We are a young company that makes sealing plugs, each a steel ball pressed into an aluminium sleeve. Hand pressing holds us back, and our partner workshops need their first machines soon.

We need a dual vibratory bowl feeder station that feeds both parts and joins them.

1. Sleeves are 8 mm outside, 6 mm long, with a bore of 5.99 mm (+0.005/0), waxed and the same from either end. Balls are 6 mm. The ball must end flush.
2. Joining takes up to 170 N. A dry sleeve can take 445 N and must not stall the machine.
3. Make 20 plugs a minute. The bowls hold 2 kg of sleeves and 1 kg of balls.
4. Finished plugs leave by gravity into a tote under the table.
5. The station stands on a floor space of 1,050 by 950 mm and weighs no more than 200 kg. Bowl rims are no higher than 1.25 m, so that anyone can fill them.
6. It runs from a 115 V, 60 Hz wall outlet and 6.5 bar shop air.
7. No finger may reach the moving parts of the press (ISO 13857). An emergency stop cuts power and air, and nothing restarts by itself after a stop or a loss of mains.
8. The operator sets the feed rate of each bowl separately, and can see a jam at the press and clear it without taking down the feed path.
9. We will take 10 stations a year. The first must be at work 16 weeks after the order.
10. We aim to pay 30,000 dollars a station, with any tooling spread over the first ten.

Processes and suppliers are your choice.

## Design

**What the two parts ask for**

At 20 plugs a minute a cycle has 3 s. The press must pass 445 N, the dry case. A sleeve is shorter (6 mm) than it is wide (8 mm), so it slides lying flat, but it must reach the press with its bore along the pressing line. Two kilograms of sleeves are about 5,600 pieces (2,000 g / 0.36 g). One kilogram of balls is about 1,100, which lasts 55 minutes.

**How ball and sleeve meet**

Two level slides face each other. A ram pin brings the ball from the left, and a punch pushes the sleeve over it from the right. The punch stops when its face meets the ball, so the ball ends flush.

| Choice | Option | Result |
|---|---|---|
| Joining | Indexing dial with nests | One joint every 3 s does not pay for an indexer and a set of accurate nests |
| | Opposed slides | Chosen |
| Ball feed | Track straight into the ram line | The pin's magnet can draw a ball part of the way back into its 6.3 mm guide bore, and the next ball then sinks into the pin's path |
| | Cross shuttle, 50 mm stroke | Chosen: the queue stays away from the magnet |
| Press cylinders, 6.5 bar | 25 bore | 319 N, too weak |
| | 32 bore | 523 N, too weak for a dry sleeve once the punch is set below the ram and its seals have taken their share |
| | 40 bore | 817 N, chosen, though its body is 52 mm wide and asks for larger cylinder plates, beds and guards |
| Table top | 20 mm steel | Adds 53 kg and takes the station to 222 kg |
| | 10 mm steel | 53 kg, chosen |
| Large bowl | Milled from solid | A 30 kg billet for each |
| | Sand cast | Chosen |

**Getting sleeves out in one pose**

The large bowl's track climbs three turns and leans 10° toward the wall. Near the exit a rail narrows it to one row. A wiper 7 mm above the floor clears a flat sleeve by 1 mm and stops a standing one by 1 mm. A twisted lane then turns each sleeve onto its rim, and it rolls down a 40° chute. Rejected sleeves fall back and climb again. Balls need no orienting; they climb in a lined V-groove that holds one row.

**Shaking at mains frequency**

Half-wave current gives 60 pulls a second. Four banks of leaf springs, leaning 20°, turn each pull into a twist with a lift, and they are the bowl's only guide. In the large drive the main leaf is 24 x 2.5 mm and 90 mm free. At ±0.3° its end moves 0.54 mm (97 x 0.00524 / cos 20°), so bending gives 3 x 206,000 x 2.5 x 0.54 / 90² = 103 MPa. Twist adds to that.

I estimate that both bowls ring at 63 Hz when empty. Thin tuning leaves trim this after a test. At an estimated 8,600 N m/rad, full swing needs 45 N m; the magnet gives 6 N m, so resonance must multiply it 7.5 times. The small drive needs about 8 times its 1.5 N m. The bases are cast iron, 2.7 times as heavy as aluminium in the same space, so they move less. Rubber feet keep the shaking from the table.

**Force on each slide**

| Slide, as modelled | Stroke | Gives | Needs |
|---|---|---|---|
| Ram, 40 bore, 6.5 bar | 75 mm | 817 N | to hold against the punch's 628 N |
| Punch, 40 bore, 5 bar | 30 mm | 628 N | 170 N waxed, 445 N dry |
| Shuttle, 40 bore, 1.4 bar | 50 mm | 176 N | friction and one ball |

The shuttle's low pressure keeps a jammed ball from taking the 817 N of full pressure. Gibs hold down the ram and punch carriages. Each rod hooks into its slide through a T-slot with 0.75 mm of side play, so a cylinder slightly out of line does not bend the tool.

The pin carries the ball across the open drop slot, 38 mm long, so it has a magnet in its nose. The ball rests on the steel rim, 0.27 mm clear of the magnet. On the way back a stripper with a 6.3 mm bore wipes off the 8 mm sleeve, and the plug falls through the table. Guide, stripper and barrel each stand on two 4 mm dowels, because the pin has only 0.16 mm of room all round.

**Ten a year, and soon**

The price and the 16 weeks rule out dies and moulds. Only the bowls, bases and cross arms need patterns.

| Pieces | Material | Process and what it asks |
|---|---|---|
| Frame | S235 tube, 63.5 mm | Sawn, welded |
| Table top | S235 | Laser-cut, edges broken |
| Bases | Cast iron | Sand cast with draft; seats milled |
| Cross arms, bowls | A356 | Sand cast with draft; seats milled |
| Leaves | Spring steel | Laser-cut, edges rounded |
| Rail and twist | PA12 | Powder printed; twisted surfaces need no mould |
| Chute and track | 6061-T6 | Milled open on one side, under stainless covers |
| Slide base, gibs, stripper | C45 | Milled; dowel holes reamed |
| Carriages, shuttle guide | Cast iron | Milled from bar |
| Shuttle, pin, punch, barrel | O1 | Milled or turned, hardened, ground |
| Guards | Acrylic | Laser-cut, cemented |
| Control box | DC01 | Laser-cut, folded, body's corners welded |

Magnets, cylinders, valves, sensors, switchgear and fasteners are catalogue parts.

**Guards, stop and restart**

The slots beside the shuttle guide are 3 mm wide, under the 4 mm that admits a fingertip. The drop tube is 16 mm wide inside, and its lower end lies 126 mm below the plug; a slot that wide needs 120 mm. The stop button drops two relays in series, which cut the magnets, valves and dump valve. The cylinders vent, and the level slides stay put. The relays hold themselves in, and only the selector's sprung start position closes them again. The controller feeds that position only when both relays have dropped out, which their force-guided contacts tell it. A second contactor 45 mm wide would not fit on the mounting rail; these relays take 22 mm each.

**Hoses and leads**

Air tubes of 4 mm run under the table from three valves. Six cylinder switches and two light barriers plug into a junction box there. Leads to the control box's cover run along its hinges, where they twist instead of folding.

**Building and clearing it**

The frame comes first, then posts and plates. The slide and both drives are built and set on the bench. Bowls, tracks, guards, air and control box follow. For a jam, two screws free the clear lid over the press, and it slides out to the front. The right guard also slides off with the chute in place.

**Check against the brief**

One change asked for below, the guards' safety switches, is still missing from the model that follows, and must be in before it is released.

- Flush ball: to be tested; the punch face meets sleeve and ball together.
- 170 N: met, with 628 N.
- 445 N dry: met by the sum, and still to be tested with dry sleeves. The punch has 628 N (1,257 mm² x 0.5 N/mm²). Seal friction usually takes a tenth of the thrust, here 63 N, which leaves 565 N, and the ram has 189 N over the punch. With 32 bore the punch, even at 5.9 bar, would keep 428 N (475 - 47), 17 N too little.
- 20 a minute: to be tested. Travel takes 1.2 s (0.25 + 0.25 + 0.19 + 0.25 + 0.25), leaving 1.8 s for valves and sensors. Feed rates, and the share of sleeves that fall back, also need a trial.
- 2 kg and 1 kg: room met; heaped loosely, with about 40% air between them, the sleeves fill 2.8 l of the nearly 5 l below the large bowl's exit, and the balls 0.2 l of over 2 l in the small one. Feeding from full bowls to be tested.
- Gravity exit: met; a plug is 10 mm from corner to corner, the slot and tube are 16 mm wide, and the tube ends 720 mm above the floor.
- Floor space: met, 915 x 844 mm with the stop button, on 1,050 x 950 mm.
- Mass: met, about 169 kg of the 200 kg allowed.
- Rim height: met, 1,105 mm at the large bowl, under 1,250 mm.
- Supply: met at 115 V, with 3.2 A through a 15 A plug, and met at 6.5 bar; if the air falls to 5 bar, the ram no longer outpushes the punch. A 50 Hz supply would need other springs.
- Finger safety: missed. It holds with the guards on, but with the lid or the right guard off for a jam, nothing stops the press, so each needs a safety switch in the stop button's circuit. To be worked out are the places of the switches and of their keys, on a lid and a guard that slide off different ways, and a way for their leads into the control box, whose six glands are all taken. Until then the selector must be turned off and the air locked off before either comes off.
- Restart: met, only the selector's start position closes the relays.
- Emergency stop: met for the magnets, valves and air. The controller stays live. A single contactor that welded shut would leave the stop nothing to cut with, so two relays cut in series, and a start needs both to have dropped out.
- Separate feed rates: met, one knob each.
- Jam clearing: met at the barrel's mouth and the drop slot; to be tested for a sleeve stuck under the chute's foot or a ball stuck under the track's.
- 10 a year: met; no process here needs more volume.
- 16 weeks: not shown; the castings set the pace, so the foundry must be asked for its delivery times for patterns and castings.
- 30,000 dollars: not costed. Quotes for the pieces, the hours of assembly and a tenth of the patterns must be added up before release. Sand patterns, laser-cut plate, printed guides and catalogue cylinders serve it.

design.py (build123d, millimetres) builds the pieces and their assembly, and ends with product, the parts list, where each made piece names the folder of its shop programs. Its other words: bodies: what moves as one, the first standing still; joins: how the copies of a body hold; joints: a tree, each at 0 in the pose drawn; stops: copies that meet at the end of a range; springs: their two ends; cables: drawn only; order: each copy with the way it comes from, and how far; show: about six seconds of the product at work; yearly: how many are made in a year; spec: the ratings, loads, sizes and flows of such a product; drives: what moves each axis; tools: tool points with their payload; tolerances: datums, sizes and fits that matter, by piece. Part 1 of 4:

FILE: design.py
"""Dual vibratory bowl feeder station: two bowls feed sleeves and balls, and three air slides press a ball into each sleeve."""

from collections import defaultdict
from functools import cache
from math import acos, cos, degrees, pi, radians, sin, sqrt, tan
from types import SimpleNamespace as Sizes

from build123d import *


# ---- Fasteners: coarse pitch, clearance hole, cap head, key, hexagon across flats
PITCH = {2: 0.4, 3: 0.5, 4: 0.7, 5: 0.8, 6: 1, 8: 1.25, 10: 1.5, 12: 1.75}
TAP_DRILL = {2: 1.6, 3: 2.5, 4: 3.3, 5: 4.2, 6: 5, 8: 6.8, 10: 8.5, 12: 10.2}
CLEAR = {2: 2.4, 3: 3.4, 4: 4.5, 5: 5.5, 6: 6.6, 8: 9, 10: 11, 12: 13.5}
CAP_HEAD = {2: 3.8, 3: 5.5, 4: 7, 5: 8.5, 6: 10, 8: 13, 10: 16}
COUNTERBORE = {4: 8, 5: 10, 6: 11}
KEY = {2: 1.5, 3: 2.5, 4: 3, 5: 4, 6: 5, 8: 6, 10: 8}
FLATS, HEX_HEAD = {4: 7, 6: 10, 8: 13, 10: 16, 12: 18, 16: 24}, {8: 5.3, 10: 6.4, 12: 7.5}
WASHER = (9, 4.3, 0.8)  # ISO 7089 M4
DRILL_POINT, LEAD_IN = 118, 0.5
CUT_EDGE, SHEET_EDGE = 0.3, 0.2  # cut edges that a hand meets are broken so far, on tube and plate and on the box's sheet

# ---- Work pieces: a steel ball goes flush into an aluminium sleeve, from either end
# The sleeves come waxed, their bore +0.005/0: that takes 170 N at most, and one that is quite dry 445 N.
SLEEVE_D, SLEEVE_L, SLEEVE_BORE, BALL_D = 8, 6, 5.99, 6

# ---- Table. All heights further down are measured from its top.
TABLE_H = 800
TOP_W, TOP_D, TOP_T = 915, 762, 10
TUBE, TUBE_WALL, TUBE_R = 63.5, 3, 6
OVERHANG = 25  # the top is flush with the frame at the front and on the right
LEG_L = 750
LOW_RAIL_Z = -630
LEG_X = (-TOP_W / 2 + OVERHANG + TUBE / 2, TOP_W / 2 - TUBE / 2)
LEG_Y = (-TOP_D / 2 + TUBE / 2, TOP_D / 2 - OVERHANG - TUBE / 2)
LEGS = [(x, y) for x in LEG_X for y in LEG_Y]
LONG_RAIL_L, SHORT_RAIL_L = LEG_X[1] - LEG_X[0] - TUBE, LEG_Y[1] - LEG_Y[0] - TUBE
LEG_CAP_W, LEG_CAP_T = 57.2, 10
TOP_SCREW_HEAD = 22.4  # ISO 10642 M10
STOP_BOX, STOP_HEAD, STOP_DOWN, STOP_SCREWS, STOP_FLOOR = (68, 68, 53), 29, 58, [(-20, -24), (20, 24)], 6  # the stop button, on the front of the front left leg

# ---- T-slot extrusions: width, slot mouth, lip, room behind the lip, slot depth, bore
SMALL_PROFILE = Sizes(w=25.4, mouth=6.4, lip=2.2, room=13, deep=8, bore=5.4)
LARGE_PROFILE = Sizes(w=38.1, mouth=8.2, lip=4, room=20, deep=12, bore=TAP_DRILL[8])
STANDOFF_L, POST_L = 26, 160
POST_SCREW_Z = (115, 145)
BOX_POSTS = [(-245, 138), (25, 138)]
VALVE_POST, TRACK_POST, AIR_POST = (-102, 138), (-28, -45), (183, 265)
POSTS = [*BOX_POSTS, VALVE_POST, TRACK_POST, AIR_POST]

# ---- Plates under the feeders
PLATE_T, PLATE_R, FOOT_POCKET, FOOT_PLAY = 12, 14, 3, 0.4
SUB_X, SUB_Y = (84, 386), (-235, 102)
SUB_TOP = STANDOFF_L + PLATE_T
SUB_HOLE = (345, -171)  # a spare thread
STANDOFFS = [(x, y) for x in (100, 370) for y in (-157, 89)]
RISER_W, RISER_SCREW = 166, 40

# ---- Feeders. hand: 1 feeds anticlockwise, -1 clockwise.
LEAN = 20  # of the leaf springs, from upright
# Each bank has a leaf and, behind it, a thin tuning leaf; the leaf's middle lies on a radius, so that it is bent flatwise and hardly on edge.
# They make both bowls ring at 63 Hz, just above the magnets' 60; other tuning leaves trim that by 2 Hz either way
SHIM_T = 1  # under each bowl, chosen from 0 to 2 to bring its exit level with its track
AIR_GAP = 1.5  # half-wave current, 60 strokes a second
DRAFT, CAST_STOCK, CAST_FILLET = 2, 2, 3
SEAT_CUTTER = 12  # leaves its radius at the inner end of each spring seat on a base
CROSS_SINK_D = 14
SHOULDER_T, SHOULDER_PLAY = 7, 0.1  # keeps a spring bank square on the cross
LARGE = Sizes(
    name="Large", hand=1, at=(253, -34), floor=SUB_TOP, foot_d=30, foot_h=25, foot_at=104, swing=0.3, torque=6, payload=2,
    half=124, block=85, block_h=76, edge=7, pot=73, pot_r=30, pot_h=89, pot_wall=11, pot_floor=17,
    boss_out=21, boss_h=32, seat_x=30, leaf_at=97, leaf_w=24, leaf_t=2.5, tuning_w=24, tuning_t=1.2, spacer_t=2, span=110, low_bolt=15, clamp_l=20, clamp_t=6, bolt=10, bolt_l=(25, 30),
    top=139, hub_r=68, hub_t=14, pad_h=32, lug_h=35, lug_back=30, lug_foot=18, bowl_bolt=12, bowl_bolt_l=40, bowl_hole=14.5, washer=(25.4, 13, 3.4),
    armature=(88, 108, 16), armature_at=(22, 30), magnet=(40, 96, 56), coil=(78, 62, 42), magnet_at=(11, 36), magnet_screw=6,
    plate=(100, 108, 8), jack_r=36, jack=6, pull_l=35, key_hole=84, cord_at=(-12, 48), cord_side=0,
    r=180, step=16, pitch=25, wall=4.5, exit_z=79, rim_z=105, rim_pitch=17, spout=54, pad_r=62, cone_r=96, notch=0,
    cant=10, crest=16, sunk=0)  # the track falls toward the wall, which keeps the sleeves on it
SMALL = Sizes(
    name="Small", hand=-1, at=(-155, -165), floor=PLATE_T, foot_d=25, foot_h=30, foot_at=66, swing=0.35, torque=1.5, payload=1,
    half=82, block=54, block_h=66, edge=6, pot=46, pot_r=18, pot_h=78, pot_wall=7, pot_floor=22,
    boss_out=13, boss_h=28, seat_x=25, leaf_at=65, leaf_w=16, leaf_t=2, tuning_w=14, tuning_t=1, spacer_t=1, span=102, low_bolt=13, clamp_l=20, clamp_t=5, bolt=8, bolt_l=(20, 25),
    top=128, hub_r=42, hub_t=12, pad_h=22, lug_h=31, lug_back=16, lug_foot=8, bowl_bolt=10, bowl_bolt_l=35, bowl_hole=12.5, washer=(21, 10.7, 2.5),
    armature=(52, 66, 12), armature_at=(13, 19), magnet=(24, 58, 56), coil=(48, 38, 40), magnet_at=(7, 22), magnet_screw=4,
    plate=(62, 66, 6), jack_r=22, jack=5, pull_l=40, key_hole=56, cord_at=(12, 58), cord_side=90,
    r=138.5, step=15, pitch=22.5, wall=4, exit_z=72, rim_z=95, rim_pitch=17, spout=10, pad_r=40, cone_r=66, notch=70,
    cant=40, crest=7, sunk=2.5)  # the track is a V-groove, lined with polyurethane, that grips one row of balls; a second row falls off its crest
FEEDERS = (LARGE, SMALL)
for f in FEEDERS:
    f.base_z = f.floor - FOOT_POCKET + f.foot_h
    f.bowl_z = f.base_z + f.top + SHIM_T
    f.gap = f.half - f.block
    f.armature_z = f.top - f.pad_h - f.armature[2]
    f.magnet_z = f.armature_z - AIR_GAP - f.magnet[2]
    f.plate_z = f.magnet_z - f.plate[2]
    f.stack = f.tuning_t + f.leaf_t + 2 * f.spacer_t
    f.lead = f.hand * 2 * pi * f.leaf_at * tan(radians(LEAN))  # rise of the bowl in a whole turn
    f.clamp_screws = [(f.jack_r * cos(radians(a)), f.jack_r * sin(radians(a))) for a in (0, 140, 220)]
    f.jack_screws = [(-x, y) for x, y in f.clamp_screws]
BOWL_TURNS, BOWL_PAD, BOWL_FLOOR, BOWL_BOSS, BOWL_BOSS_R = 3, 2, 7, 14, 18
BOWL_FILLET, BOWL_EDGE, NOTCH_H, CREST_FALL = 2.5, 1.5, 9, 20
BASE_DRAFT, POT_SCREW_AT = 1.5, (-32, 75)
EXIT_GAP = 2  # between a shaking bowl and its fixed track
STRIP, STRIP_Z, STRIP_PITCH = (50, 9, 2), 15.5, 36
# Before the large bowl's exit a rail narrows the track to one row. Sleeves that lie flat slide on under its wiper, and all others are swept off
LEDGE_AT, RAIL_ENDS, RAIL_BACK, RAIL_FACE, RAIL_EXIT = 16, (33, 0.5), 1.5, 8, 3  # degrees before the exit, and widths from the wall
RAIL_NOSE = 2.3  # its blunt nose stays over the track's fillet, which keeps the sleeves that far from the wall
LEDGE_L, LEDGE_PITCH, LEDGE_SCREW, RAIL_FOOT, RAIL_SEAT = 32, 24, 4.3, (4, 1), (6.5, 9.5)
WIPER_GAP, WIPER_T, WIPER_BACK, WIPER_REACH = (SLEEVE_L + SLEEVE_D) / 2, 3, 2.8, 17
# A twisted lane in the milled exit then stands each sleeve on its rim, and it rolls on downhill
LANE_X, LANE_Z, LANE_R, LANE_PLAY, LANE_TAB, LANE_SLOT, LANE_FLOOR = (-181, -166), (-4, 11), 3.5, 0.3, 2, 2.5, 4
# Its sections: how far along, its middle across and up, roll, width and height
LANE = [(0, -173, 4.4, LARGE.cant, 11, 8.4), (10, -173.4, 3.8, LARGE.cant, 9, 7.2), (50, -174, 2.4, 90, 8.8, 7), (LARGE.spout, -174, 2, 90, 8.8, 6.8)]
NAMEPLATE, NAMEPLATE_T, NAMEPLATE_AT = (32, 34), 0.8, (81, 42)

# ---- Slide: the ram line runs along x, the shuttle crosses it along y
RAM_Y, RAM_Z, SHUTTLE_X = -305, 50, -20
RAM_STROKE, PUNCH_STROKE, SHUTTLE_STROKE = 75, 30, 50
BASE_X, BASE_W, BASE_Z, BASE_T = (-260, 228), 108, 17, 19
DECK = BASE_Z + BASE_T
WAY_W, WAY_PLAY, WAY_DEEP, WAY_ENDS, WAY_R = 40, 0.04, 6, (-28, 48), 5.5
WAY_Z = DECK - WAY_DEEP
DROP_X, DROP_W = (16, 54), 16
DROP_TUBE, DROP_TUBE_WALL, DROP_TUBE_R, DROP_TUBE_PLAY = (50, 20, 96), 2, 4, 0.3
SLIDE_FOOT_W, SLIDE_FOOT_PITCH, FOOT_SCREW_SINK, FITTING_HOLE = 20, 90, 9, 12
SLIDE_FEET = (BASE_X[0] + SLIDE_FOOT_W / 2, BASE_X[1] - SLIDE_FOOT_W / 2)
GIB, GIB_Y, GIB_PITCH, GIB_X = (96, 19, 8), 23.5, 40, (-85, 98)
GIB_SCREW_OUT, PILLAR_AT = 2.5, 27
# Floating joint: an M8 bolt, locked in the rod by a thin nut, hooks its head into a T-slot with 0.75 of play all round; screwing it in or out sets the tool
JOINT_BOLT, JOINT_SLOT, JOINT_LIP, JOINT_NECK, JOINT_SHANK, ROD_THREAD_L = 20, 5.5, 4, 9.5, 5, 13
JOINT_L = HEX_HEAD[8] + JOINT_SHANK + 8 / 2
CARRIAGE_WALL, CARRIAGE_W, CARRIAGE_TOP, CARRIAGE_PLAY, CARRIAGE_SLOT = 11, 26, 60, 0.08, 21
CARRIAGE_L = CARRIAGE_WALL + JOINT_SLOT + JOINT_LIP
TOOL_D, TOOL_PLAY, TOOL_SCREW_X = 6, 0.02, 5.5
RAM_FACE, PUNCH_FACE = -112, 125  # inner faces of the carriages, drawn back; their strokes end 3 short of guide and barrel
PIN_TIP, PIN_NOSE, PIN_BORE, PUNCH_TIP, PUNCH_D = -25.5, 0.8, 6.3, 83, 7.9
PICK_MAGNET, PICK_BORE, PICK_SINK = 3, 3.1, 0.7  # the ball sits on the bore's rim, clear of the magnet
PRESS_STROKE = PUNCH_TIP - PIN_TIP - RAM_STROKE - (BALL_D + sqrt(BALL_D ** 2 - PICK_BORE ** 2)) / 2  # where the punch meets the ball
# Compact cylinders of 40 bore with a switch magnet, to the sizes of the CDQ2B40: four axial holes, ports Rc 1/8 in a rib, a rod with an M8 socket.
# With 32 bore the punch would lack the force for a dry sleeve
CYL_W, CYL_BORE, CYL_DEAD, CYL_ROD, CYL_ROD_OUT, CYL_HOLES, CYL_SINK, CYL_PORTS, CYL_RIB = 52, 40, 39.5, 16, 7, 40, (9, 7), (11, 8), (14, 5)
CYL_HEAD, PISTON_L, PORT_D, PORT_PITCH, FITTING_L, CYL_PLAY = 14, 17, 9.728, 0.907, 14, 1
CYL_PLATE_T, CYL_PLATE_Z, CYL_PLATE_EARS, CYL_PLATE_SCREW_Y, CYL_PLATE_HOLE, CYL_PLATE_R = 10, (25, 37, 77), 74, 31.5, 20, 3.5  # stands in a groove of the base
GROOVE_PLAY = 0.3  # all of it ahead of the plate, whose ears bear on the groove's rear wall and take the thrust there
SWITCH, SWITCH_SINK, SWITCH_LEAD_Y, SWITCH_LEAD_HOLE = (16, 4, 4), 2.5, 33, 8
BOLT_RING = (8.5, CLEAR[5], 2.5)  # under the heads of the ram cylinder's bolts, which would otherwise run through the plate into the base
RAMS = [Sizes(name="Ram", way=-1, face=RAM_FACE, stroke=RAM_STROKE, bolt=120, ring=BOLT_RING[2]), Sizes(name="Punch", way=1, face=PUNCH_FACE, stroke=PUNCH_STROKE, bolt=70, ring=0)]
for r in RAMS:
    r.nose = r.face + r.way * (CARRIAGE_WALL + JOINT_L + CYL_ROD_OUT)
    r.length = r.stroke + CYL_DEAD
    r.ports = [r.way * d for d in (CYL_PORTS[0], r.length - CYL_PORTS[1])]
    r.switches = [r.way * (CYL_HEAD + PISTON_L / 2 + d) for d in (0, r.stroke)]
    r.plate = r.nose - r.way * CYL_PLATE_T / 2
BARREL_X, BARREL_W, BARREL_TOP, BARREL_SLOT, BARREL_BORE = (DROP_X[1], 92), 28, 60, 4, 8.2
BARREL_SCREWS, BARREL_DOWELS = [(59, -9), (68, 9)], [(59, 9), (68, -9)]
GUIDE_W, GUIDE_Y, GUIDE_TOP, GUIDE_REAR, GUIDE_WALL, GUIDE_OPEN, GUIDE_SOCKET, GUIDE_R = 28, (-40, 137), 62, 50, 19, 64, 3, 3.5
GUIDE_SCREWS = [(x, y) for x in (-9, 9) for y in (-30, 30, 77, 125)]
FINGER_GAP = 3  # the slot on each side of the guide admits no fingertip, to ISO 13857
STRIPPER_T, STRIPPER_SCREW_Y, STRIPPER_DOWEL_Y = DROP_X[0] - (SHUTTLE_X + GUIDE_W / 2 + FINGER_GAP), 17, 42
STRIPPER_X = DROP_X[0] - STRIPPER_T / 2
DOWEL_D, DOWEL_L, GUIDE_DOWELS = 4, 20, [(9, -15), (-9, 41)]  # guide, stripper and barrel each stand on two dowels
DOWEL_SLIP, DOWEL_POSITION = DOWEL_D + 0.03, 0.02  # the dowels are tight in the base, and a slip fit in what stands on them; each pair of holes is reamed in one set-up
SHUTTLE_T, SHUTTLE_PLAY, SHUTTLE_H, SHUTTLE_NOSE, SHUTTLE_LUG, SHUTTLE_ROD_Z = 8, 0.1, 17.2, 14, (68, 85), 62
LUG_TOP, LUG_SLOT, NOTCH_W, STOP_Z, STOP_L = 75, 18, 6.3, 44, 35
LUG_WALL = SHUTTLE_LUG[1] - JOINT_LIP - JOINT_SLOT
RAMP_DEEP, RAMP_ANGLE = 1.5, 30  # lifts the next ball out of the notch
FLAT_CYL_STROKE = 50.8  # so that the stop screw, not the piston, ends the shuttle's stroke
TRACK_Y = RAM_Y + SHUTTLE_STROKE
FLAT_CYL_W, FLAT_CYL_L, FLAT_CYL_BORE, FLAT_CYL_ROD, FLAT_CYL_ROD_OUT, FLAT_CYL_HEAD, FLAT_CYL_PISTON, FLAT_CYL_SCREW = 72, 75, 40, 12, 3, 8, 10, 27
FLAT_CYL_Y, FLAT_CYL_PORTS, FLAT_CYL_PORT_Z = TRACK_Y + LUG_WALL + JOINT_L + FLAT_CYL_ROD_OUT, (10, 62), 47
CROSS_Y, CROSS_FOOT_PITCH = (RAM_Y + BASE_W / 2, -67), 48
CROSS_FOOT_Y = CROSS_Y[1] - SLIDE_FOOT_W / 2

# ---- Guards: x from, x to, y from, y to, top. Each is screwed to the base's end and to two pillars on the gibs.
GUARD_T, GUARD_SKIRT, GUARD_SCREW_Y, GUARD_SCREW_Z, GUARD_LINTEL, GUARD_GAP = 5, 18, 33, 27, 20, 1.5
LEFT_GUARD = Sizes(x=(BASE_X[0], SHUTTLE_X - GUIDE_W / 2 - FINGER_GAP), y=(-44, 44), top=89, pillar=GIB_X[0] + PILLAR_AT)
RIGHT_GUARD = Sizes(x=(STRIPPER_X + STRIPPER_T / 2, BASE_X[1]), y=(-44, 51), top=84, pillar=GIB_X[1] + PILLAR_AT)
for g in (LEFT_GUARD, RIGHT_GUARD):
    g.pillars, g.pillar_l = [(g.pillar, side * (GIB_Y + GIB_SCREW_OUT)) for side in (-1, 1)], g.top - GUARD_T - DECK - GIB[2]
HOOD_Y, HOOD_TOP, HOOD_SCREW = (GUIDE_OPEN - GUARD_T, FLAT_CYL_Y - RAM_Y - 1), 82, (100, 43)  # over the shuttle's lug

# ---- Gravity tracks. Each has its channel open to the left, under a cover.
COVER_T = 2
MOUTH_STEP, MOUTH_LIFT, MOUTH_FLARE, MOUTH_L = 0.8, 1.5, 1.6, 12  # each mouth lies below its bowl's exit, and is higher and wider than the channel
CHUTE = Sizes(x=LARGE.at[0] + LANE[-1][1] - MOUTH_FLARE / 2, y0=LARGE.at[1] - LARGE.spout - EXIT_GAP, floor=LARGE.bowl_z + LARGE.exit_z + LANE[-1][2] - LANE[-1][4] / 2 - MOUTH_STEP,
              y1=RAM_Y, end=BARREL_TOP - BARREL_SLOT, slope=40, r0=112, r1=25, way=SLEEVE_D + 0.5, deep=SLEEVE_L + 0.8, thick=16, body=13)
TRACK = Sizes(x=SHUTTLE_X, y0=SMALL.at[1] - SMALL.spout - EXIT_GAP, floor=SMALL.bowl_z + SMALL.exit_z, y1=TRACK_Y, end=GUIDE_TOP - GUIDE_SOCKET,
              slope=25, r0=30, r1=20, way=BALL_D + 0.5, deep=BALL_D + 0.6, thick=14, body=14.3)
for t in (CHUTE, TRACK):
    t.face = t.x - t.deep / 2
    t.back = t.face + t.body
    t.z0 = t.floor + t.way / 2
    t.knee0 = (t.y0 - t.r0 * sin(radians(t.slope)), t.z0 - t.r0 * (1 - cos(radians(t.slope))))
    t.knee1 = (y := t.y1 + t.r1 * (1 - sin(radians(t.slope))), t.knee0[1] - (t.knee0[0] - y) * tan(radians(t.slope)))
    t.z1 = t.knee1[1] - t.r1 * cos(radians(t.slope))
CHUTE.screws, TRACK.screws = (0.05, 0.2, 0.6, 0.86), (0.08, 0.42, 0.86)  # along the channel
CHUTE.windows, TRACK.windows = [(0.06, 0.18), (0.46, 0.84)], [(0.12, 0.5), (0.66, 0.84)]  # viewing slots
VIEW_SLOT = 3
TRACK_HEAD = [(TRACK.y0, 251), (-241, 251), (-241, 230), (TRACK_Y - TRACK.thick / 2, 230)]
TRACK_BELLY = [(TRACK_Y + TRACK.thick / 2, 186), (TRACK.y0, 186)]
TRACK_PLATE_T = 5
TRACK_PLATE = [(-238, 246), (-142, 246), (-142, 212), (-26, 160), (-26, 103), (-70, 103), (-160, 172), (-204, 168), (-204, 186), (-238, 188)]
TRACK_PLATE_SCREWS = [(-222, 200), (-186, 214)]
TRACK_PLATE_HOLES = [(-228, 238), (-196, 239), (-166, 212), (-150, 196)]  # spare holes for an air jet and its clip
HOLDER_Z, HOLDER_W, HOLDER_TIP, HOLDER_T, HOLDER_SLOT, HOLDER_SCREW_Y = (98, 152), 32, 22, 8, (106, 128), 11
TRACK_SENSOR_H, BEAM_D = 14, 3
CLAMP_AT = 38  # down the chute's straight, from its upper knee
CLAMP_X, CLAMP_Y, CLAMP_Z, CLAMP_ROOF_END = (57, 110), (-28, 38), (-14, 11), 22
CLAMP_SCREWS, CLAMP_SCREW_Z, CLAMP_SET_Z = (-20, 13), -4, -6
STRAP, STRAP_SCREW_X = (65, 14, 8), (64, 100)
CHUTE_SENSOR, CHUTE_FORK, CHUTE_SENSOR_AT, CHUTE_SENSOR_PITCH = (20, 26, 12), 18, 32, 13  # it sits so many degrees round the upper bend
CHUTE_POST_T, CHUTE_POST_Y, CHUTE_POST_PITCH = 12, (-220, -170), 28
POST_FOOT, POST_FOOT_SCREWS = (77, 50, 16), (30, 62)
POST_FOOT_X, POST_FOOT_Y = CLAMP_X[1] - 1, sum(CHUTE_POST_Y) / 2

# ---- Control box. Its frame: x to the right, y up the cover, z out of the cover.
BOX_AT, BOX_LEAN, BOX_W, BOX_H, BOX_D = (-275, 90, 215), 32, 330, 272, 152
SHEET, BEND_R, COVER_LIP, COVER_PLAY, CORNER_GAP = 1.5, 1.5, 20, 1, 0.2
WELDED_GAP = 0  # the body's walls butt at the corners, where they are TIG welded
BOX_IN = SHEET + COVER_PLAY
BOX_RIM = SHEET + BEND_R + CORNER_GAP
BOX_FLANGE, FLANGE_OUT, FLANGE_PITCH = (300, 34, 2), 14, 254
COVER_SCREW_X, COVER_SCREW_Z, COVER_SCREW_L = 265, -13, 8
# Two friction hinges on the left hold the cover at any angle: length, width of a leaf, its thickness and the knuckle
HINGE, HINGE_Y, HINGE_Z, HINGE_STUDS, COVER_SWING = (43, 18, 4, 9), (56, 216), -20.5, (10, 26), 110
LAMP_AT, SELECTOR_AT, KNOBS_AT = (BOX_W / 2, 191), (BOX_W / 2, 138), [(228, 66), (276, 66)]
PANEL_HOLE, KNOB_HOLE = 22.5, 10.2  # IEC 60947-5-1 operators; potentiometer bushing M10 x 0.75
LEGEND, LEGEND_T, LEGEND_UP = (30, 46), 0.8, 9
OPERATOR_L, RING_NUT = 44, (29, 22, 6)  # behind the panel
EARTH_AT, EARTH_STUD_L, LUG_L, LUG_T = (290, -70), 12, 18, 0.8  # x and z on the bottom wall
BOND_AT, COVER_EARTH_AT, TABLE_EARTH_AT = (225, -60), (BOX_W / 2, 164.5), (-50, 165)  # earth points outside the bottom wall, under the selector's legend and on the table
GLAND_AT, GLAND_HOLE = [(65, -110), (100, -110), (135, -110), (205, -110), (245, -110), (72, -70)], 16.2  # x and z on the bottom wall
BRACKET_T, BRACKET_R, BRACKET_W, BRACKET_Z, BRACKET_SCREW_Z, BRACKET_SCREW_X = 4, 4, 42, (-105, -25), (-92, -38), (16, 35)
PANEL, PANEL_LIFT, PANEL_SCREWS = (300, 240, 3), 10, (280, 220)
PANEL_TOP = -BOX_D + PANEL_LIFT + PANEL[2]
RAIL_Y, RAIL_L, RAIL_PITCH = 185, 270, 250  # TS 35 x 7.5 to EN 60715
BOARD, BOARD_HOLES, BOARD_LIFT, BOARDS_AT = (100, 64, 1.6), (90, 54), 10, [(115, 82), (235, 82)]
BOARD_TERMINALS = {"mains": (-32, -25.5), "magnet": (-15, -25.5), "relay": (2, -25.5), "enable": (-26, 25.5), "knob": (22, 25.5), "fire": (-4, 14)}
RELAY, RELAY_FOOT, RELAY_PITCH, RELAYS_AT = (38, 28, 16), 4, 30, [(x + 42, 33) for x, _ in BOARDS_AT]
KNOB_BOARD, KNOB_BOARD_UP, KNOB_TERMINAL_Y, POT_H = (40, 48, 1.6), 6, 17, 11
POT_PAD, POT_PIN_Y, POT_PIN_PITCH = (24, 8, 2), -14, 4.8  # an insulating pad keeps the board off the potentiometer's can, and takes its load off the pins

# ---- Air and wiring
VALVE_PLATE, VALVE_PLATE_Z, VALVE_Y, VALVE_SCREW_Z, VALVE_POST_Z = (85, 125, 6), 4, 98, (28, 112), (30, 100)
JUNCTION_AT, JUNCTION_PITCH = (-155, -110), 140
TUBE_HOLE, TUBE_HOLE_D = (-196, 98), 50
SIDE_SLOTS = [(-64.5, -205, -95), (26, -158, -96), (70, -140, -120)]  # x, y from, y to
SIDE_SLOT_W = 9

X, Y, Z = Vector(1, 0, 0), Vector(0, 1, 0), Vector(0, 0, 1)
UP, DOWN = (Align.CENTER, Align.CENTER, Align.MIN), (Align.CENTER, Align.CENTER, Align.MAX)


# ---- Features that many pieces share; each works on the part being built

def facing(point, way):
    """A place at point, with its z along way."""
    return Location(Plane(origin=point, z_dir=way))


def grid(a, b):
    return [(i * a, j * b) for i in (-1, 1) for j in (-1, 1)]


def block(xs, ys, zs, mode=Mode.ADD):
    with Locations((min(xs), min(ys), min(zs))):
        Box(abs(xs[1] - xs[0]), abs(ys[1] - ys[0]), abs(zs[1] - zs[0]), align=Align.MIN, mode=mode)


def stub(d, length, points, way=Z):
    """Cylinders that stand on points, along way."""
    with Locations(*[facing(p, way) for p in points]):
        Cylinder(d / 2, length, align=UP)


def drilled(d, depth, points, out=Z, point=False):
    """Holes into a face that looks along out; a blind one ends in the drill's point."""
    with Locations(*[facing(p, out) for p in points]):
        Cylinder(d / 2, depth, align=DOWN, mode=Mode.SUBTRACT)
        if point:
            with Locations((0, 0, -depth)):
                Cone(0, d / 2, d / 2 / tan(radians(DRILL_POINT / 2)), align=DOWN, mode=Mode.SUBTRACT)


def tapped(m, depth, points, out=Z):
    """Blind threads, drilled two pitches deeper."""
    drilled(TAP_DRILL[m], depth + 2 * PITCH[m], points, out, point=True)
    drilled(m, depth, points, out)


def counterbored(m, sink, depth, points, out=Z):
    drilled(CLEAR[m], depth, points, out)
    drilled(COUNTERBORE[m], sink, points, out)


def lead_in(d, points, out):
    with Locations(*[facing(p, out) for p in points]):
        Cone(d / 2, d / 2 + LEAD_IN, LEAD_IN, align=DOWN, mode=Mode.SUBTRACT)


def inside_corners(part):
    """The edges where two faces meet in a hollow corner."""
    sides = defaultdict(list)
    for face in part.faces():
        for edge in face.edges():
            sides[edge].append(face)
    corners = []
    for edge, faces in sides.items():
        if len(faces) == 2:
            a, b = [face.normal_at(edge @ 0.5) for face in faces]
            if a.get_angle(b) > 3 and part.is_inside(edge @ 0.5 + (a - b).normalized() * 0.05):
                corners.append(edge)
    return corners


def pocket(xs, ys, zs, r):
    """A milled pocket, with the cutter's radius in its corners."""
    with BuildSketch(Plane.XY.offset(min(zs))) as outline:
        with Locations((sum(xs) / 2, sum(ys) / 2)):
            RectangleRounded(abs(xs[1] - xs[0]), abs(ys[1] - ys[0]), r)
    extrude(outline.sketch, abs(zs[1] - zs[0]), mode=Mode.SUBTRACT)


def at_z(points, z):
    return [(x, y, z) for x, y in points]


def both(half):
    return -half, half


def around(centre, size):
    return centre - size / 2, centre + size / 2


def flat_plate(w, h, t, r=0, holes=()):
    """A plate about the origin; holes: (diameter, places)."""
    with BuildPart() as plate:
        with BuildSketch():
            RectangleRounded(w, h, r) if r else Rectangle(w, h)
            for d, places in holes:
                with Locations(*places):
                    Circle(d / 2, mode=Mode.SUBTRACT)
        extrude(amount=t)
    return plate.part


# ---- Table

def square_tube(length):
    with BuildPart() as tube:
        with BuildSketch():
            RectangleRounded(TUBE, TUBE, TUBE_R)
            RectangleRounded(TUBE - 2 * TUBE_WALL, TUBE - 2 * TUBE_WALL, TUBE_R - TUBE_WALL, mode=Mode.SUBTRACT)
        extrude(amount=length)
        chamfer(tube.faces().filter_by(Axis.Z).edges(), CUT_EDGE)
    return tube.part


def make_leg():
    return square_tube(LEG_L)


def make_stop_leg():
    """The leg that carries the stop button"""
    with BuildPart() as leg:
        add(square_tube(LEG_L))
        drilled(4, TUBE_WALL, [(x, -TUBE / 2, LEG_L + TOP_T - STOP_DOWN + z) for x, z in STOP_SCREWS], -Y)
    return leg.part


def make_long_rail():
    return square_tube(LONG_RAIL_L)


def make_short_rail():
    return square_tube(SHORT_RAIL_L)


def make_leg_cap():
    """Plugs each end of a leg; tapped for the levelling foot or the top's screw."""
    return flat_plate(LEG_CAP_W, LEG_CAP_W, LEG_CAP_T, TUBE_R - TUBE_WALL, [(10, [(0, 0)])])


SLIDE_SCREWS = [(x, RAM_Y + y) for x in SLIDE_FEET for y in both(SLIDE_FOOT_PITCH / 2)] + [(SHUTTLE_X + x, CROSS_FOOT_Y) for x in both(CROSS_FOOT_PITCH / 2)]
RISER_SCREWS = [(SMALL.at[0], SMALL.at[1] + y) for y in both(RISER_SCREW)]
JUNCTION_SCREWS = [(JUNCTION_AT[0] + x, JUNCTION_AT[1]) for x in both(JUNCTION_PITCH / 2)]


def make_table_top():
    with BuildPart() as top:
        with BuildSketch(Plane.XY.offset(-TOP_T)):
            RectangleRounded(TOP_W, TOP_D, TUBE_R)
            with Locations((sum(DROP_X) / 2, RAM_Y)):  # for the drop tube
                RectangleRounded(DROP_TUBE[0] + DROP_TUBE_PLAY, DROP_TUBE[1] + DROP_TUBE_PLAY, DROP_TUBE_R, mode=Mode.SUBTRACT)
            for f in FEEDERS:  # a key reaches the screws that set the air gap
                with Locations(f.at):
                    Circle(f.key_hole / 2, mode=Mode.SUBTRACT)
            for r in RAMS:  # for the cylinders' tubes and leads
                with Locations((r.nose + sum(r.ports) / 2, RAM_Y + SWITCH_LEAD_Y / 2)):
                    RectangleRounded(abs(r.ports[1] - r.ports[0]) + FITTING_HOLE, SWITCH_LEAD_Y + FITTING_HOLE, WAY_R, mode=Mode.SUBTRACT)
            for x, y0, y1 in SIDE_SLOTS:
                with Locations((x, (y0 + y1) / 2)):
                    SlotCenterToCenter(y1 - y0, SIDE_SLOT_W + 1, rotation=90, mode=Mode.SUBTRACT)
            with Locations(TUBE_HOLE):
                Circle(TUBE_HOLE_D / 2, mode=Mode.SUBTRACT)
        extrude(amount=TOP_T)
        chamfer(top.faces().filter_by(Axis.Z).edges(), CUT_EDGE)
        with Locations(*LEGS):
            CounterSinkHole(CLEAR[10] / 2, TOP_SCREW_HEAD / 2, TOP_T, 90)
        drilled(CLEAR[8], TOP_T, at_z(POSTS, 0))
        drilled(6, TOP_T, at_z(SLIDE_SCREWS + RISER_SCREWS, 0))
        drilled(5, TOP_T, at_z(STANDOFFS, 0))
        drilled(4, TOP_T, at_z([*JUNCTION_SCREWS, TABLE_EARTH_AT], 0))
    return top.part


def make_drop_tube():
    """Leads finished parts down to a tote, and is too long and narrow for a finger to reach the press"""
    w, d, length = DROP_TUBE
    with BuildPart() as tube:
        with BuildSketch():
            RectangleRounded(w, d, DROP_TUBE_R)
            RectangleRounded(w - 2 * DROP_TUBE_WALL, d - 2 * DROP_TUBE_WALL, DROP_TUBE_R - DROP_TUBE_WALL, mode=Mode.SUBTRACT)
        extrude(amount=length)
    return tube.part


def t_slot_outline(p):
    """The corners of an extrusion with a T-slot in each side."""
    h, c = p.w / 2, p.w / 25
    half = [(p.mouth / 2, h), (p.mouth / 2, h - p.lip), (p.room / 2, h - p.lip), (p.room / 2, h - p.deep + (p.room - p.mouth) / 2 + c), (p.mouth / 2 - c, h - p.deep)]
    side = [(h - c, h), *half, *[(-x, y) for x, y in reversed(half)], (c - h, h)]
    return [(v.X, v.Y) for k in range(4) for v in (Vector(q).rotate(Axis.Z, 90 * k) for q in side)]


def t_slot_bar(p, length, thread=0):
    with BuildPart() as bar:
        with BuildSketch():
            Polygon(*t_slot_outline(p), align=None)
            Circle(p.bore / 2, mode=Mode.SUBTRACT)
        extrude(amount=length)
        if thread:
            drilled(8, thread, [(0, 0, 0)], -Z)
    return bar.part


def make_standoff():
    return t_slot_bar(SMALL_PROFILE, STANDOFF_L)


POST_THREAD = 24


def make_post():
    return t_slot_bar(LARGE_PROFILE, POST_L, POST_THREAD)


def feet_of(f):
    return [(f.at[0] + x, f.at[1] + y) for x, y in grid(f.foot_at, f.foot_at)]


def make_sub_plate():
    """Carries the large feeder in four shallow pockets, and the chute's post."""
    with BuildPart() as plate:
        with BuildSketch():
            with Locations((sum(SUB_X) / 2, sum(SUB_Y) / 2)):
                RectangleRounded(SUB_X[1] - SUB_X[0], SUB_Y[1] - SUB_Y[0], PLATE_R)
        extrude(amount=PLATE_T)
        drilled(LARGE.foot_d + FOOT_PLAY, FOOT_POCKET, at_z(feet_of(LARGE), PLATE_T))
        drilled(LARGE.key_hole, PLATE_T, [(*LARGE.at, PLATE_T)])
        counterbored(5, 5.5, PLATE_T, at_z(STANDOFFS, PLATE_T))
        drilled(6, PLATE_T, [(POST_FOOT_X + x, POST_FOOT_Y, PLATE_T) for x in POST_FOOT_SCREWS] + [(*SUB_HOLE, PLATE_T)])
    return plate.part


def make_riser_plate():
    """Locates the small feeder's feet"""
    with BuildPart() as plate:
        with BuildSketch():
            RectangleRounded(RISER_W, RISER_W, PLATE_R)
        extrude(amount=PLATE_T)
        drilled(SMALL.foot_d + FOOT_PLAY, FOOT_POCKET, at_z(grid(SMALL.foot_at, SMALL.foot_at), PLATE_T))
        drilled(SMALL.key_hole, PLATE_T, [(0, 0, PLATE_T)])
        counterbored(6, 6.5, PLATE_T, [(0, y, PLATE_T) for y in both(RISER_SCREW)])
    return plate.part


# ---- Feeder drives

def seat(f, along=0, hand=None):
    """The front spring seat, at a distance up the leaf: x runs up the leaf, z out toward the bolt's head."""
    hand, a = hand or f.hand, radians(LEAN)
    up = Vector(-hand * sin(a), 0, cos(a))
    return Plane(origin=Vector(hand * f.seat_x, -f.leaf_at, 0) + up * along, x_dir=up, z_dir=(-hand * cos(a), 0, -sin(a)))


BANKS = [Rot(0, 0, 90 * k) for k in range(4)]


SEAT_RUNOUT = 8


def base_seats(f):
    """Seats for both hands of bowl, cut from outside in to just past the leaf."""
    for hand in (1, -1):
        face = seat(f, -SEAT_RUNOUT, hand)
        with BuildSketch(Plane(origin=face.origin + face.z_dir * SEAT_CUTTER / 2, x_dir=Y, z_dir=face.x_dir)) as cut:
            with Locations((-f.leaf_w / 2, 0)):
                SlotCenterToCenter(2 * f.leaf_w, SEAT_CUTTER)
        tool = extrude(cut.sketch, f.boss_h + 2 * SEAT_RUNOUT, mode=Mode.PRIVATE)
        add([turn * tool for turn in BANKS], mode=Mode.SUBTRACT)


def spring_thread(f, end):
    """How deep the bolt at the lower (0) or upper (1) end of a bank is tapped."""
    return f.bolt_l[end] - f.stack - f.clamp_t + 1.5 * PITCH[f.bolt]


def spring_threads(f, end):
    for turn in BANKS:
        face = Plane(turn * seat(f, f.low_bolt + end * f.span).location)
        tapped(f.bolt, spring_thread(f, end), [face.origin], face.z_dir)


def tapered(w, r, z0, z1, lean=DRAFT, at=(0, 0), h=None):
    """A rounded square that narrows by the draft as it goes from z0 to z1."""
    with BuildPart(mode=Mode.PRIVATE) as body:
        with BuildSketch(Plane.XY.offset(z0)):
            with Locations(at):
                RectangleRounded(w, h or w, r)
        extrude(amount=z1 - z0)
        draft(body.faces().filter_by(Axis.Z, reverse=True), Plane.XY.offset(z0), lean if z1 > z0 else -lean)
    return body.part


@cache
def base_casting(f_name):
    """Four corner weights round the magnet's pot, with a spring boss on each side of every gap."""
    f = LARGE if f_name == LARGE.name else SMALL
    middle = f.half - f.block / 2
    with BuildPart() as weight:
        add(tapered(f.block, f.edge + 4, 0, f.block_h, BASE_DRAFT, (middle, -middle)))
        fillet(weight.faces().sort_by(Axis.Z)[-1].edges(), f.edge)
    with BuildPart() as boss:
        reach, inner = f.leaf_at + f.leaf_w / 2 + 4, f.pot - f.pot_wall / 2
        add(tapered(2 * f.boss_out + 8, 5, 0, f.boss_h, DRAFT, (f.gap + 4, -(reach + inner) / 2), reach - inner))
        fillet(boss.faces().sort_by(Axis.Z)[-1].edges(), 3.5)
    with BuildPart() as pot:
        add(tapered(2 * f.pot, f.pot_r, 0, f.pot_h, BASE_DRAFT))
        fillet(pot.faces().sort_by(Axis.Z)[-1].edges(), 3)
    with BuildPart() as room:
        add(tapered(2 * (f.pot - f.pot_wall), f.pot_r - f.pot_wall, f.pot_h + 1, f.pot_floor, BASE_DRAFT))
        fillet(room.faces().sort_by(Axis.Z)[0].edges(), 4)
    with BuildPart() as base:
        add(pot.part)
        with PolarLocations(0, 4):
            add(weight.part)
            add(boss.part)
            add(mirror(boss.part, Plane.YZ, mode=Mode.PRIVATE))
        fillet(inside_corners(base.part), CAST_FILLET)
        add(room.part, mode=Mode.SUBTRACT)
    return base.part


CORD_GLAND, GLAND_PITCH, CORD_D = 12, 1.5, 6.5  # a clamping gland holds each magnet's cord


def on_pot(f, across, z, side=0):
    """A place on the pot's wall, with its z outward."""
    a = radians(BASE_DRAFT)
    return Rot(0, 0, side) * Location(Plane(origin=(f.pot - z * tan(a), across, z), x_dir=Y, z_dir=(cos(a), 0, sin(a))))


def cord_place(f):
    return on_pot(f, *f.cord_at, f.cord_side)


def drive_base(f):
    with BuildPart() as base:
        add(base_casting(f.name))
        base_seats(f)
        spring_threads(f, 0)
        tapped(8, 14, at_z(grid(f.foot_at, f.foot_at), 0), -Z)
        drilled(CLEAR[f.jack], f.pot_floor + 1, at_z(f.clamp_screws, 0), -Z)
        drilled(f.jack, f.pot_floor + 1, at_z(f.jack_screws, 0), -Z)
        drilled(CORD_GLAND, f.pot_wall + 2, [cord_place(f).position], Plane(cord_place(f)).z_dir)
        if f is LARGE:
            drilled(5, f.pot_wall + 2, [on_pot(f, *POT_SCREW_AT).position], Plane(on_pot(f, *POT_SCREW_AT)).z_dir)
    return base.part


def make_large_base():
    return drive_base(LARGE)


def make_small_base():
    return drive_base(SMALL)


@cache
def cross_casting(f_name):
    """A hub with four arms; each ends in a lug that narrows downward. Its top is at the height of the drive."""
    f = LARGE if f_name == LARGE.name else SMALL
    slope, foot, under = tan(radians(LEAN)), f.top - f.lug_h, f.top - f.hub_t
    lean_side = lambda z: f.seat_x - CAST_STOCK - z * slope
    far_side = lambda z: f.lug_foot + (f.lug_back - f.lug_foot) * (z - foot) / f.lug_h
    out, edge = f.leaf_at + f.leaf_w / 2 + 1, f.leaf_at - f.leaf_w / 2
    inner = edge - SHOULDER_T
    with BuildPart() as arm:
        for bottom, start, stop, proud in ((foot, inner, out, 0), (foot, inner, edge + CAST_STOCK + 1, f.stack + f.clamp_t - CAST_STOCK), (under, 0, inner + 4, 0)):
            for z in (f.top, bottom):
                less = (f.top - z) * tan(radians(DRAFT))
                with BuildSketch(Plane.XY.offset(z)):
                    with Locations((f.hand * (lean_side(z) - proud + far_side(z)) / 2, -(start + stop) / 2)):
                        Rectangle(far_side(z) - lean_side(z) + proud, stop - start - 2 * less)
            loft(ruled=True)
    with BuildPart() as cross:
        with Locations((0, 0, f.top)):
            Cone(f.hub_r - f.hub_t * tan(radians(2 * DRAFT)), f.hub_r, f.hub_t, align=DOWN)
        with PolarLocations(0, 4):
            add(arm.part)
        add(tapered(2 * f.armature_at[0] + 18, 10, under + 1, f.top - f.pad_h, 2 * DRAFT, h=2 * f.armature_at[1] + 18))
        fillet(inside_corners(cross.part), CAST_FILLET)
    return cross.part


def cross_arm(f):
    with BuildPart() as cross:
        add(cross_casting(f.name))
        with Locations(*[turn * seat(f, f.low_bolt + f.span).location for turn in BANKS]):
            block(both(f.lug_h), (f.hand * (f.leaf_w / 2 + SHOULDER_PLAY), -f.hand * f.leaf_w), (0, 2 * (f.stack + f.clamp_t)), Mode.SUBTRACT)
        spring_threads(f, 1)
        drilled(f.bowl_bolt, f.pad_h, [(0, 0, f.top)])
        drilled(CLEAR[f.jack], f.pad_h, at_z(grid(*f.armature_at), f.top))
        drilled(CROSS_SINK_D, f.jack + 1, at_z(grid(*f.armature_at), f.top))
    return cross.part


def make_large_cross():
    return cross_arm(LARGE)


def make_small_cross():
    return cross_arm(SMALL)


def leaf(f, w, t):
    with BuildPart() as spring:
        with BuildSketch():
            with Locations((f.span / 2, 0)):
                RectangleRounded(f.span + f.clamp_l, w, 2)
            with Locations((0, 0), (f.span, 0)):
                Circle(f.bolt / 2 + 0.25, mode=Mode.SUBTRACT)
        extrude(amount=t)
    return spring.part


def spring_washer(f, t):
    return flat_plate(f.clamp_l, f.leaf_w, t, 2, [(f.bolt + 0.5, [(0, 0)])])


def make_large_leaf():
    return leaf(LARGE, LARGE.leaf_w, LARGE.leaf_t)


def make_large_tuning_leaf():
    return leaf(LARGE, LARGE.tuning_w, LARGE.tuning_t)


def make_small_leaf():
    return leaf(SMALL, SMALL.leaf_w, SMALL.leaf_t)


def make_small_tuning_leaf():
    return leaf(SMALL, SMALL.tuning_w, SMALL.tuning_t)


def make_large_spacer():
    return spring_washer(LARGE, LARGE.spacer_t)


def make_small_spacer():
    return spring_washer(SMALL, SMALL.spacer_t)


def make_large_clamp():
    return spring_washer(LARGE, LARGE.clamp_t)


def make_small_clamp():
    return spring_washer(SMALL, SMALL.clamp_t)


def magnet_plate(f):
    """Three screws pull it down on three jack screws, which sets the air gap"""
    return flat_plate(*f.plate, f.pot_r - f.pot_wall, [(CLEAR[f.magnet_screw], grid(*f.magnet_at)), (f.jack, f.clamp_screws)])


def make_large_magnet_plate():
    return magnet_plate(LARGE)


def make_small_magnet_plate():
    return magnet_plate(SMALL)


def bowl_shim(f):
    with BuildPart() as shim:
        stub(2 * (f.pad_r - 1), SHIM_T, [(0, 0, 0)])
        drilled(CLEAR[f.bowl_bolt], SHIM_T, [(0, 0, SHIM_T)])
    return shim.part


def make_large_shim():
    return bowl_shim(LARGE)


def make_small_shim():
    return bowl_shim(SMALL)


def make_nameplate():
    return flat_plate(*NAMEPLATE, NAMEPLATE_T, 2)


# ---- Bowls. Turns are counted back from the exit, which lies on -x and leads toward -y.

def floor_rise(f, inset):
    """The height of the track's floor, so far in from its wall."""
    return min(inset, f.crest) * tan(radians(f.cant)) - max(inset - f.crest, 0) * tan(radians(CREST_FALL)) - f.sunk


def riser(f, inside):
    """A wall between two turns: the heights of its foot and its edge over their turns, and its lean."""
    run = f.pitch * tan(radians(DRAFT))
    foot, edge = [floor_rise(f, inset) if inside else 0 for inset in (0, f.step - run)]
    return foot, edge, run / (f.pitch + edge - foot)


def stair(f, turn, inside):
    """The bowl's inner or outer outline in a plane through its axis, at a fraction of the last turn: (radius, height, corner radius)."""
    wall, (foot, edge, lean), corners = 0 if inside else f.wall, riser(f, inside), []
    for back in range(BOWL_TURNS, -1, -1):
        r, z = f.r + f.step * (turn - back) + wall, f.exit_z + f.pitch * (turn - back) - wall
        top = z + f.pitch + edge if back else f.rim_z + f.rim_pitch * turn + (10 if inside else 0)
        if inside and f.crest < f.step:
            corners.append((r - f.crest, z + floor_rise(f, f.crest), BOWL_EDGE))
        corners += [(r, z + foot, BOWL_FILLET if inside else BOWL_FILLET + 1), (r + (top - z - foot) * lean, top, 0 if not back else BOWL_EDGE if inside else BOWL_FILLET)]
    core = BOWL_BOSS_R - (8 if inside else 4)
    return [(core, corners[0][1] - (f.crest if inside and f.sunk else 0), 0), *corners, (core, corners[-1][1], 0)]


def rounded_outline(corners):
    """corners: x, y and radius."""
    with BuildSketch(mode=Mode.PRIVATE) as section:
        Polygon(*[c[:2] for c in corners], align=None)
        for radius in sorted({c[2] for c in corners} - {0}):
            fillet([v for v in section.vertices() if any(c[2] == radius and abs(c[0] - v.X) + abs(c[1] - v.Y) < 1e-5 for c in corners)], radius)
    return section.face()


def stair_face(f, turn, inside):
    a = 2 * pi * turn
    return Plane((0, 0, 0), x_dir=(-cos(a), -sin(a), 0), z_dir=(-sin(a), cos(a), 0)) * rounded_outline(stair(f, turn, inside))


def spout_section(f):
    """The straight exit: outer wall, floor, and a low inner wall that runs into the turn before. The balls keep their groove, well clear of that wall."""
    lean, under, low = tan(radians(DRAFT)), f.exit_z - f.wall, f.rim_z - f.rim_pitch - 1
    outer, inner = f.r + f.wall, f.r - f.step + f.wall + (f.pitch + f.wall) * lean
    root = (f.r - f.step + 3) * cos(f.spout / f.r)
    if f is LARGE:
        floor = [(r, f.exit_z + LANE_Z[0] + CAST_STOCK, 0) for r in (f.r, inner)]
    else:
        floor = [(f.r - inset, f.exit_z + floor_rise(f, inset), radius) for inset, radius in ((0, BOWL_FILLET), (f.crest, BOWL_EDGE), (f.r - inner, 0))]
    return [(root, under, 0), (outer, under, 0), (outer + (f.rim_z - under) * lean, f.rim_z, 0), (f.r + (f.rim_z - f.exit_z + f.sunk) * riser(f, True)[2], f.rim_z, 0), *floor, (inner - 1, low, 0), (root, low, 0)]


@cache
def bowl_casting(f_name):
    """A stepped bowl: the track climbs three turns, each one step further out."""
    f = LARGE if f_name == LARGE.name else SMALL
    sections, reach = 12, 2 * f.r
    halves = {}
    for inside in (False, True):
        for start in (-1, -0.5):
            with BuildPart() as half:
                loft([stair_face(f, start + k / sections / 2, inside) for k in range(sections + 1)])
            halves[inside, start] = half.part
    with BuildPart() as floor:
        with BuildSketch(Plane.XZ):
            Polygon((0, -reach), (reach, -reach), (reach, BOWL_FLOOR), (f.cone_r, BOWL_FLOOR), (BOWL_BOSS_R, BOWL_BOSS - 2), (BOWL_BOSS_R - 1, BOWL_BOSS), (0, BOWL_BOSS), align=None)
        revolve(axis=Axis.Z)
    rooms = [halves[True, start] - floor.part for start in (-1, -0.5)]
    with BuildPart() as bowl:
        extrude(Plane((0, 0, 0), x_dir=-X, z_dir=Y) * rounded_outline(spout_section(f)), f.spout, dir=-Y)
        if f is LARGE:  # a thicker floor under the lane
            xs, ys = (LANE_X[0] - LANE_FLOOR + 1, LANE_X[1] + LANE_FLOOR + 2), (-f.spout, 2 * LANE_FLOOR)
            add(tapered(xs[1] - xs[0], 2, f.exit_z - f.wall + 1, f.exit_z + LANE_Z[0] - LANE_FLOOR, at=(sum(xs) / 2, sum(ys) / 2), h=ys[1] - ys[0]))
            add(rooms[1], mode=Mode.SUBTRACT)
        add(rooms[0], mode=Mode.SUBTRACT)
        for start, room in zip((-1, -0.5), rooms):
            add(halves[False, start] - room)
        split(bisect_by=Plane.XY.offset(BOWL_PAD))
        with Locations((0, 0, BOWL_PAD)):
            Cone(f.pad_r - 1, f.pad_r, BOWL_PAD, align=DOWN)
            Cylinder(BOWL_BOSS_R - 2, BOWL_BOSS - BOWL_PAD, align=UP)
        if f.notch:  # the outer wall is lower where the parts leave
            with BuildSketch(Plane.XY.offset(f.exit_z + NOTCH_H)):
                Polygon((-reach, -reach), (f.step / 3 - f.r, -reach), (f.step / 3 - f.r, 1), (-f.r / 2, 1), (-f.r / 2, f.notch / 2), (-reach, 2 * f.notch), align=None)
            extrude(amount=f.pitch, taper=-DRAFT, mode=Mode.SUBTRACT)
        if f.hand < 0:
            mirror(about=Plane.YZ, mode=Mode.REPLACE)
    return bowl.part

def on_track(f, inset, before):
    """A place on the track's floor, so many degrees before the exit: x up the cant, z out of the floor."""
    r = f.r - f.step * before / 360 - inset
    return Rot(0, 0, -before) * Pos(-r, 0, f.exit_z - f.pitch * before / 360 + floor_rise(f, inset)) * Rot(-degrees(f.pitch / (2 * pi * r)), 0, 0) * Rot(0, -f.cant, 0)


LEDGE = Plane(on_track(LARGE, LEDGE_SCREW, LEDGE_AT))  # the floor under the rail
LEDGE_SCREWS = [(0, y) for y in both(LEDGE_PITCH / 2)]
# The milled face of the exit's wall: x along the exit, z into the bowl
STRIP_PLACE = Plane(origin=(LANE_X[0], -LARGE.spout / 2, LARGE.exit_z + STRIP_Z), x_dir=Y, z_dir=X)
STRIP_SCREWS = [(x, 0) for x in both(STRIP_PITCH / 2)]
LANE_SEAT = LANE_X, (-LARGE.spout - 2 * LANE_R, LANE_R), (LARGE.exit_z + LANE_Z[0], LARGE.rim_z + 1)


def make_large_bowl():
    """The bolt's hole is wide enough to set the exit in line with the chute."""
    with BuildPart() as bowl:
        add(bowl_casting(LARGE.name))
        drilled(LARGE.bowl_hole, BOWL_BOSS, [(0, 0, BOWL_BOSS)])
        pocket(*LANE_SEAT, LANE_R)
        drilled(3, LARGE.wall + 4, [LEDGE.from_local_coords(p) + Z for p in LEDGE_SCREWS])
        drilled(3, LARGE.wall + 2, [STRIP_PLACE.from_local_coords(p) for p in STRIP_SCREWS], X)
    return bowl.part


def make_small_bowl():
    with BuildPart() as bowl:
        add(bowl_casting(SMALL.name))
        drilled(SMALL.bowl_hole, BOWL_BOSS, [(0, 0, BOWL_BOSS)])
    return bowl.part


def make_exit_strip():
    """Clamps the twist's tab to the wall."""
    return flat_plate(*STRIP, 2, [(CLEAR[3], STRIP_SCREWS)])


def lane_section(along, x, z, roll, w, h):
    with BuildSketch(Plane(origin=(x, -along, z), x_dir=X.rotate(Axis.Y, -roll), z_dir=-Y), mode=Mode.PRIVATE) as section:
        Rectangle(w, h)
    return section.sketch


def make_twist():
    """Its mouth funnels the sleeves in, a step below the track; a wire clears it through the slot; z = 0 is the bowl's exit"""
    xs, (mouth, straight, upright, outlet), steps = (LANE_X[0], LANE_X[1] - LANE_PLAY), LANE, 8
    with BuildPart() as twist:
        block(xs, (-LARGE.spout, LANE_R - LANE_PLAY), LANE_Z)
        fillet(twist.faces().sort_by(Axis.Y)[-1].edges().filter_by(Axis.Z), LANE_R)
        with BuildSketch(Plane(origin=(mouth[1], 0, mouth[2]), x_dir=X.rotate(Axis.Y, -mouth[3]), z_dir=-Y)):
            with Locations((0, -mouth[5] / 2)):
                Rectangle(2 * mouth[4], 2 * mouth[5], align=(Align.CENTER, Align.MIN))
        extrude(amount=-LANE_R, mode=Mode.SUBTRACT)
        block((xs[0], xs[0] + LANE_TAB), around(-LARGE.spout / 2, STRIP[0]), (LANE_Z[1], STRIP_Z + STRIP[1] / 2))
        turning = [[a + (b - a) * k / steps for a, b in zip(straight, upright)] for k in range(steps + 1)]
        for sections in ((mouth, straight), turning, (upright, outlet)):
            loft([lane_section(*section) for section in sections], mode=Mode.SUBTRACT)
        pocket(around(mouth[1], LANE_SLOT), (-upright[0], -straight[0] / 2), (mouth[2], LANE_Z[1]), 1)
        drilled(CLEAR[3], LANE_TAB, [(xs[0] + LANE_TAB, x - LARGE.spout / 2, STRIP_Z) for x, _ in STRIP_SCREWS], X)
    return twist.part


def on_ledge(inset, before):
    return tuple(LEDGE.to_local_coords(on_track(LARGE, inset, before).position))[:2]


def make_narrowing_rail():
    """Runs from the wall across to the ledge, and back to the lane. The wiper on it clears a flat sleeve by 1, and stops one on its rim by 1"""
    (tip, end), (foot_w, foot_h), (seat_d, seat_z) = RAIL_ENDS, RAIL_FOOT, RAIL_SEAT
    face, back, reach = [inset - LEDGE_SCREW for inset in (RAIL_FACE, WIPER_BACK, WIPER_REACH)]
    upright, half = LEDGE.to_local_coords(LEDGE.origin + Z), LEDGE_L / 2
    with BuildPart() as rail:
        with BuildSketch(Plane.XY.offset(foot_h)):
            with BuildLine():
                Polyline(on_ledge(RAIL_BACK, tip), on_ledge(RAIL_NOSE, tip), (face, half), (face, -half), on_ledge(RAIL_EXIT, end), on_ledge(RAIL_BACK, end))
                ThreePointArc(*[on_ledge(RAIL_BACK, before) for before in (end, LEDGE_AT, tip)])
            make_face()
        extrude(amount=WIPER_GAP - foot_h, dir=Z)
        block((face - foot_w, face), both(half), (0, foot_h))
        with BuildSketch(Plane.XY.offset(WIPER_GAP)):
            Polygon((back, half), (back, -half), (reach, -half), (face, half), align=None)
        extrude(amount=WIPER_T)
        mouths = [Vector(p) + upright * (seat_z + WIPER_T) for p in LEDGE_SCREWS]
        drilled(CLEAR[3], seat_z + 2 * WIPER_T, mouths, upright)
        drilled(seat_d, WIPER_T, mouths, upright)
    return rail.part


# ---- Gravity tracks, built lying down: x is the station's y, y is height, and z runs from the open face to the back

def channel_line(t, out=0.0, lift=0.0):
    """The middle of the channel, or a line so far outside it: level at the bowl, then a slope, then upright. lift raises its start."""
    across, r = Vector(-sin(radians(t.slope)), cos(radians(t.slope))) * out, t.r0 + out
    leave = acos(r / (r + lift))
    start = Vector(t.y0 - r * sin(leave), t.z0 - t.r0 + r * cos(leave))
    with BuildLine() as line:
        if lift:
            Line((t.y0, t.z0 + out + lift), start)
        knee = TangentArc(start, across + t.knee0, tangent=(-cos(leave), -sin(leave)))
        slope = Line(knee @ 1, across + t.knee1)
        bend = TangentArc(slope @ 1, (t.y1 - out, t.z1), tangent=knee % 1)
        Line(bend @ 1, (t.y1 - out, t.end))
    return line.wire()


def flanks(t):
    """The channel's floor and roof."""
    return channel_line(t, -t.way / 2), channel_line(t, t.way / 2, MOUTH_LIFT)


def band(*sides):
    """The strip between two lines along the channel."""
    with BuildSketch() as strip:
        with BuildLine():
            add(sides)
            for end in (0, 1):
                Line(sides[0] @ end, sides[1] @ end)
        make_face()
    return strip.sketch


def wall_screws(t):
    middle, out = channel_line(t), (t.way + t.thick) / 4
    return [tuple(middle @ u + (middle % u).cross(Z) * side)[:2] for u in t.screws for side in both(out)]


def track_outline(t):
    if t is CHUTE:
        return band(*[channel_line(t, out) for out in both(t.thick / 2)])
    with BuildSketch() as outline:
        Polygon(*TRACK_HEAD, *[(TRACK_Y + y, t.end) for y in both(t.thick / 2)], *TRACK_BELLY, align=None)
        fillet([v for v in outline.vertices() if (round(v.X), round(v.Y)) in (TRACK_HEAD[2], TRACK_BELLY[0])], 5.5)
    return outline.sketch


def track_body(t):
    with BuildPart() as channel:
        with BuildSketch(Plane.XZ):
            Polygon((t.y1 - t.way, 0), (t.y0, 0), (t.y0, t.deep + MOUTH_FLARE), (t.y0 - MOUTH_L, t.deep), (t.y1 - t.way, t.deep), align=None)
        extrude(amount=-2 * t.z0)
        extrude(band(*flanks(t)), t.body, dir=Z, mode=Mode.INTERSECT)
    with BuildPart() as body:
        extrude(track_outline(t), t.body, dir=Z)
        add(channel.part, mode=Mode.SUBTRACT)
        tapped(2, 6, at_z(wall_screws(t), 0), -Z)
    return body.part


def track_cover(t):
    with BuildPart() as cover:
        extrude(track_outline(t), COVER_T, dir=-Z)
        for start, end in t.windows:
            extrude(Face(channel_line(t).trim(start, end).offset_2d(VIEW_SLOT / 2)), COVER_T, dir=-Z, mode=Mode.SUBTRACT)
        drilled(CLEAR[2], COVER_T, at_z(wall_screws(t), 0))
    return cover.part


# The clamp's frame: x as the station's, y up the chute's slope, z out of the chute's top
SLOPE = Vector(0, cos(radians(CHUTE.slope)), sin(radians(CHUTE.slope)))
CLAMP = Plane(origin=Vector(0, *CHUTE.knee0) - SLOPE * CLAMP_AT, x_dir=X, z_dir=X.cross(SLOPE))


def on_slope(along, out):
    return tuple(CLAMP.from_local_coords((0, along, out)))[1:]


# The chute's light barrier, in the chute's own frame: y out of its top, z out of its back
CHUTE_BEAM = Pos(CHUTE.y0, CHUTE.z0 - CHUTE.r0, CHUTE.body) * Rot(0, 0, CHUTE_SENSOR_AT) * Pos(0, CHUTE.r0, 0)
CHUTE_SENSOR_SCREWS = [(CHUTE_BEAM * Pos(x, 0, 0)).position for x in both(CHUTE_SENSOR_PITCH / 2)]
CHUTE_BEAM_HOLE = (CHUTE_BEAM * Pos(0, CHUTE.thick / 2, CHUTE.deep / 2 - CHUTE.body)).position, Plane(CHUTE_BEAM).y_dir
HOLDER_SCREWS = [(TRACK_Y, z) for z in (HOLDER_SLOT[0] + 2, HOLDER_SLOT[1] - 2)]
BEAM_Z = HOLDER_Z[1] + TRACK_SENSOR_H / 2


def make_chute():
    with BuildPart() as chute:
        add(track_body(CHUTE))
        drilled(3, CHUTE.body - CHUTE.deep, CHUTE_SENSOR_SCREWS)
        drilled(BEAM_D, CHUTE.thick + 1, CHUTE_BEAM_HOLE[:1], CHUTE_BEAM_HOLE[1])  # the beam crosses the sleeves' axes, so a queue always cuts it
    return chute.part


def make_chute_cover():
    return track_cover(CHUTE)
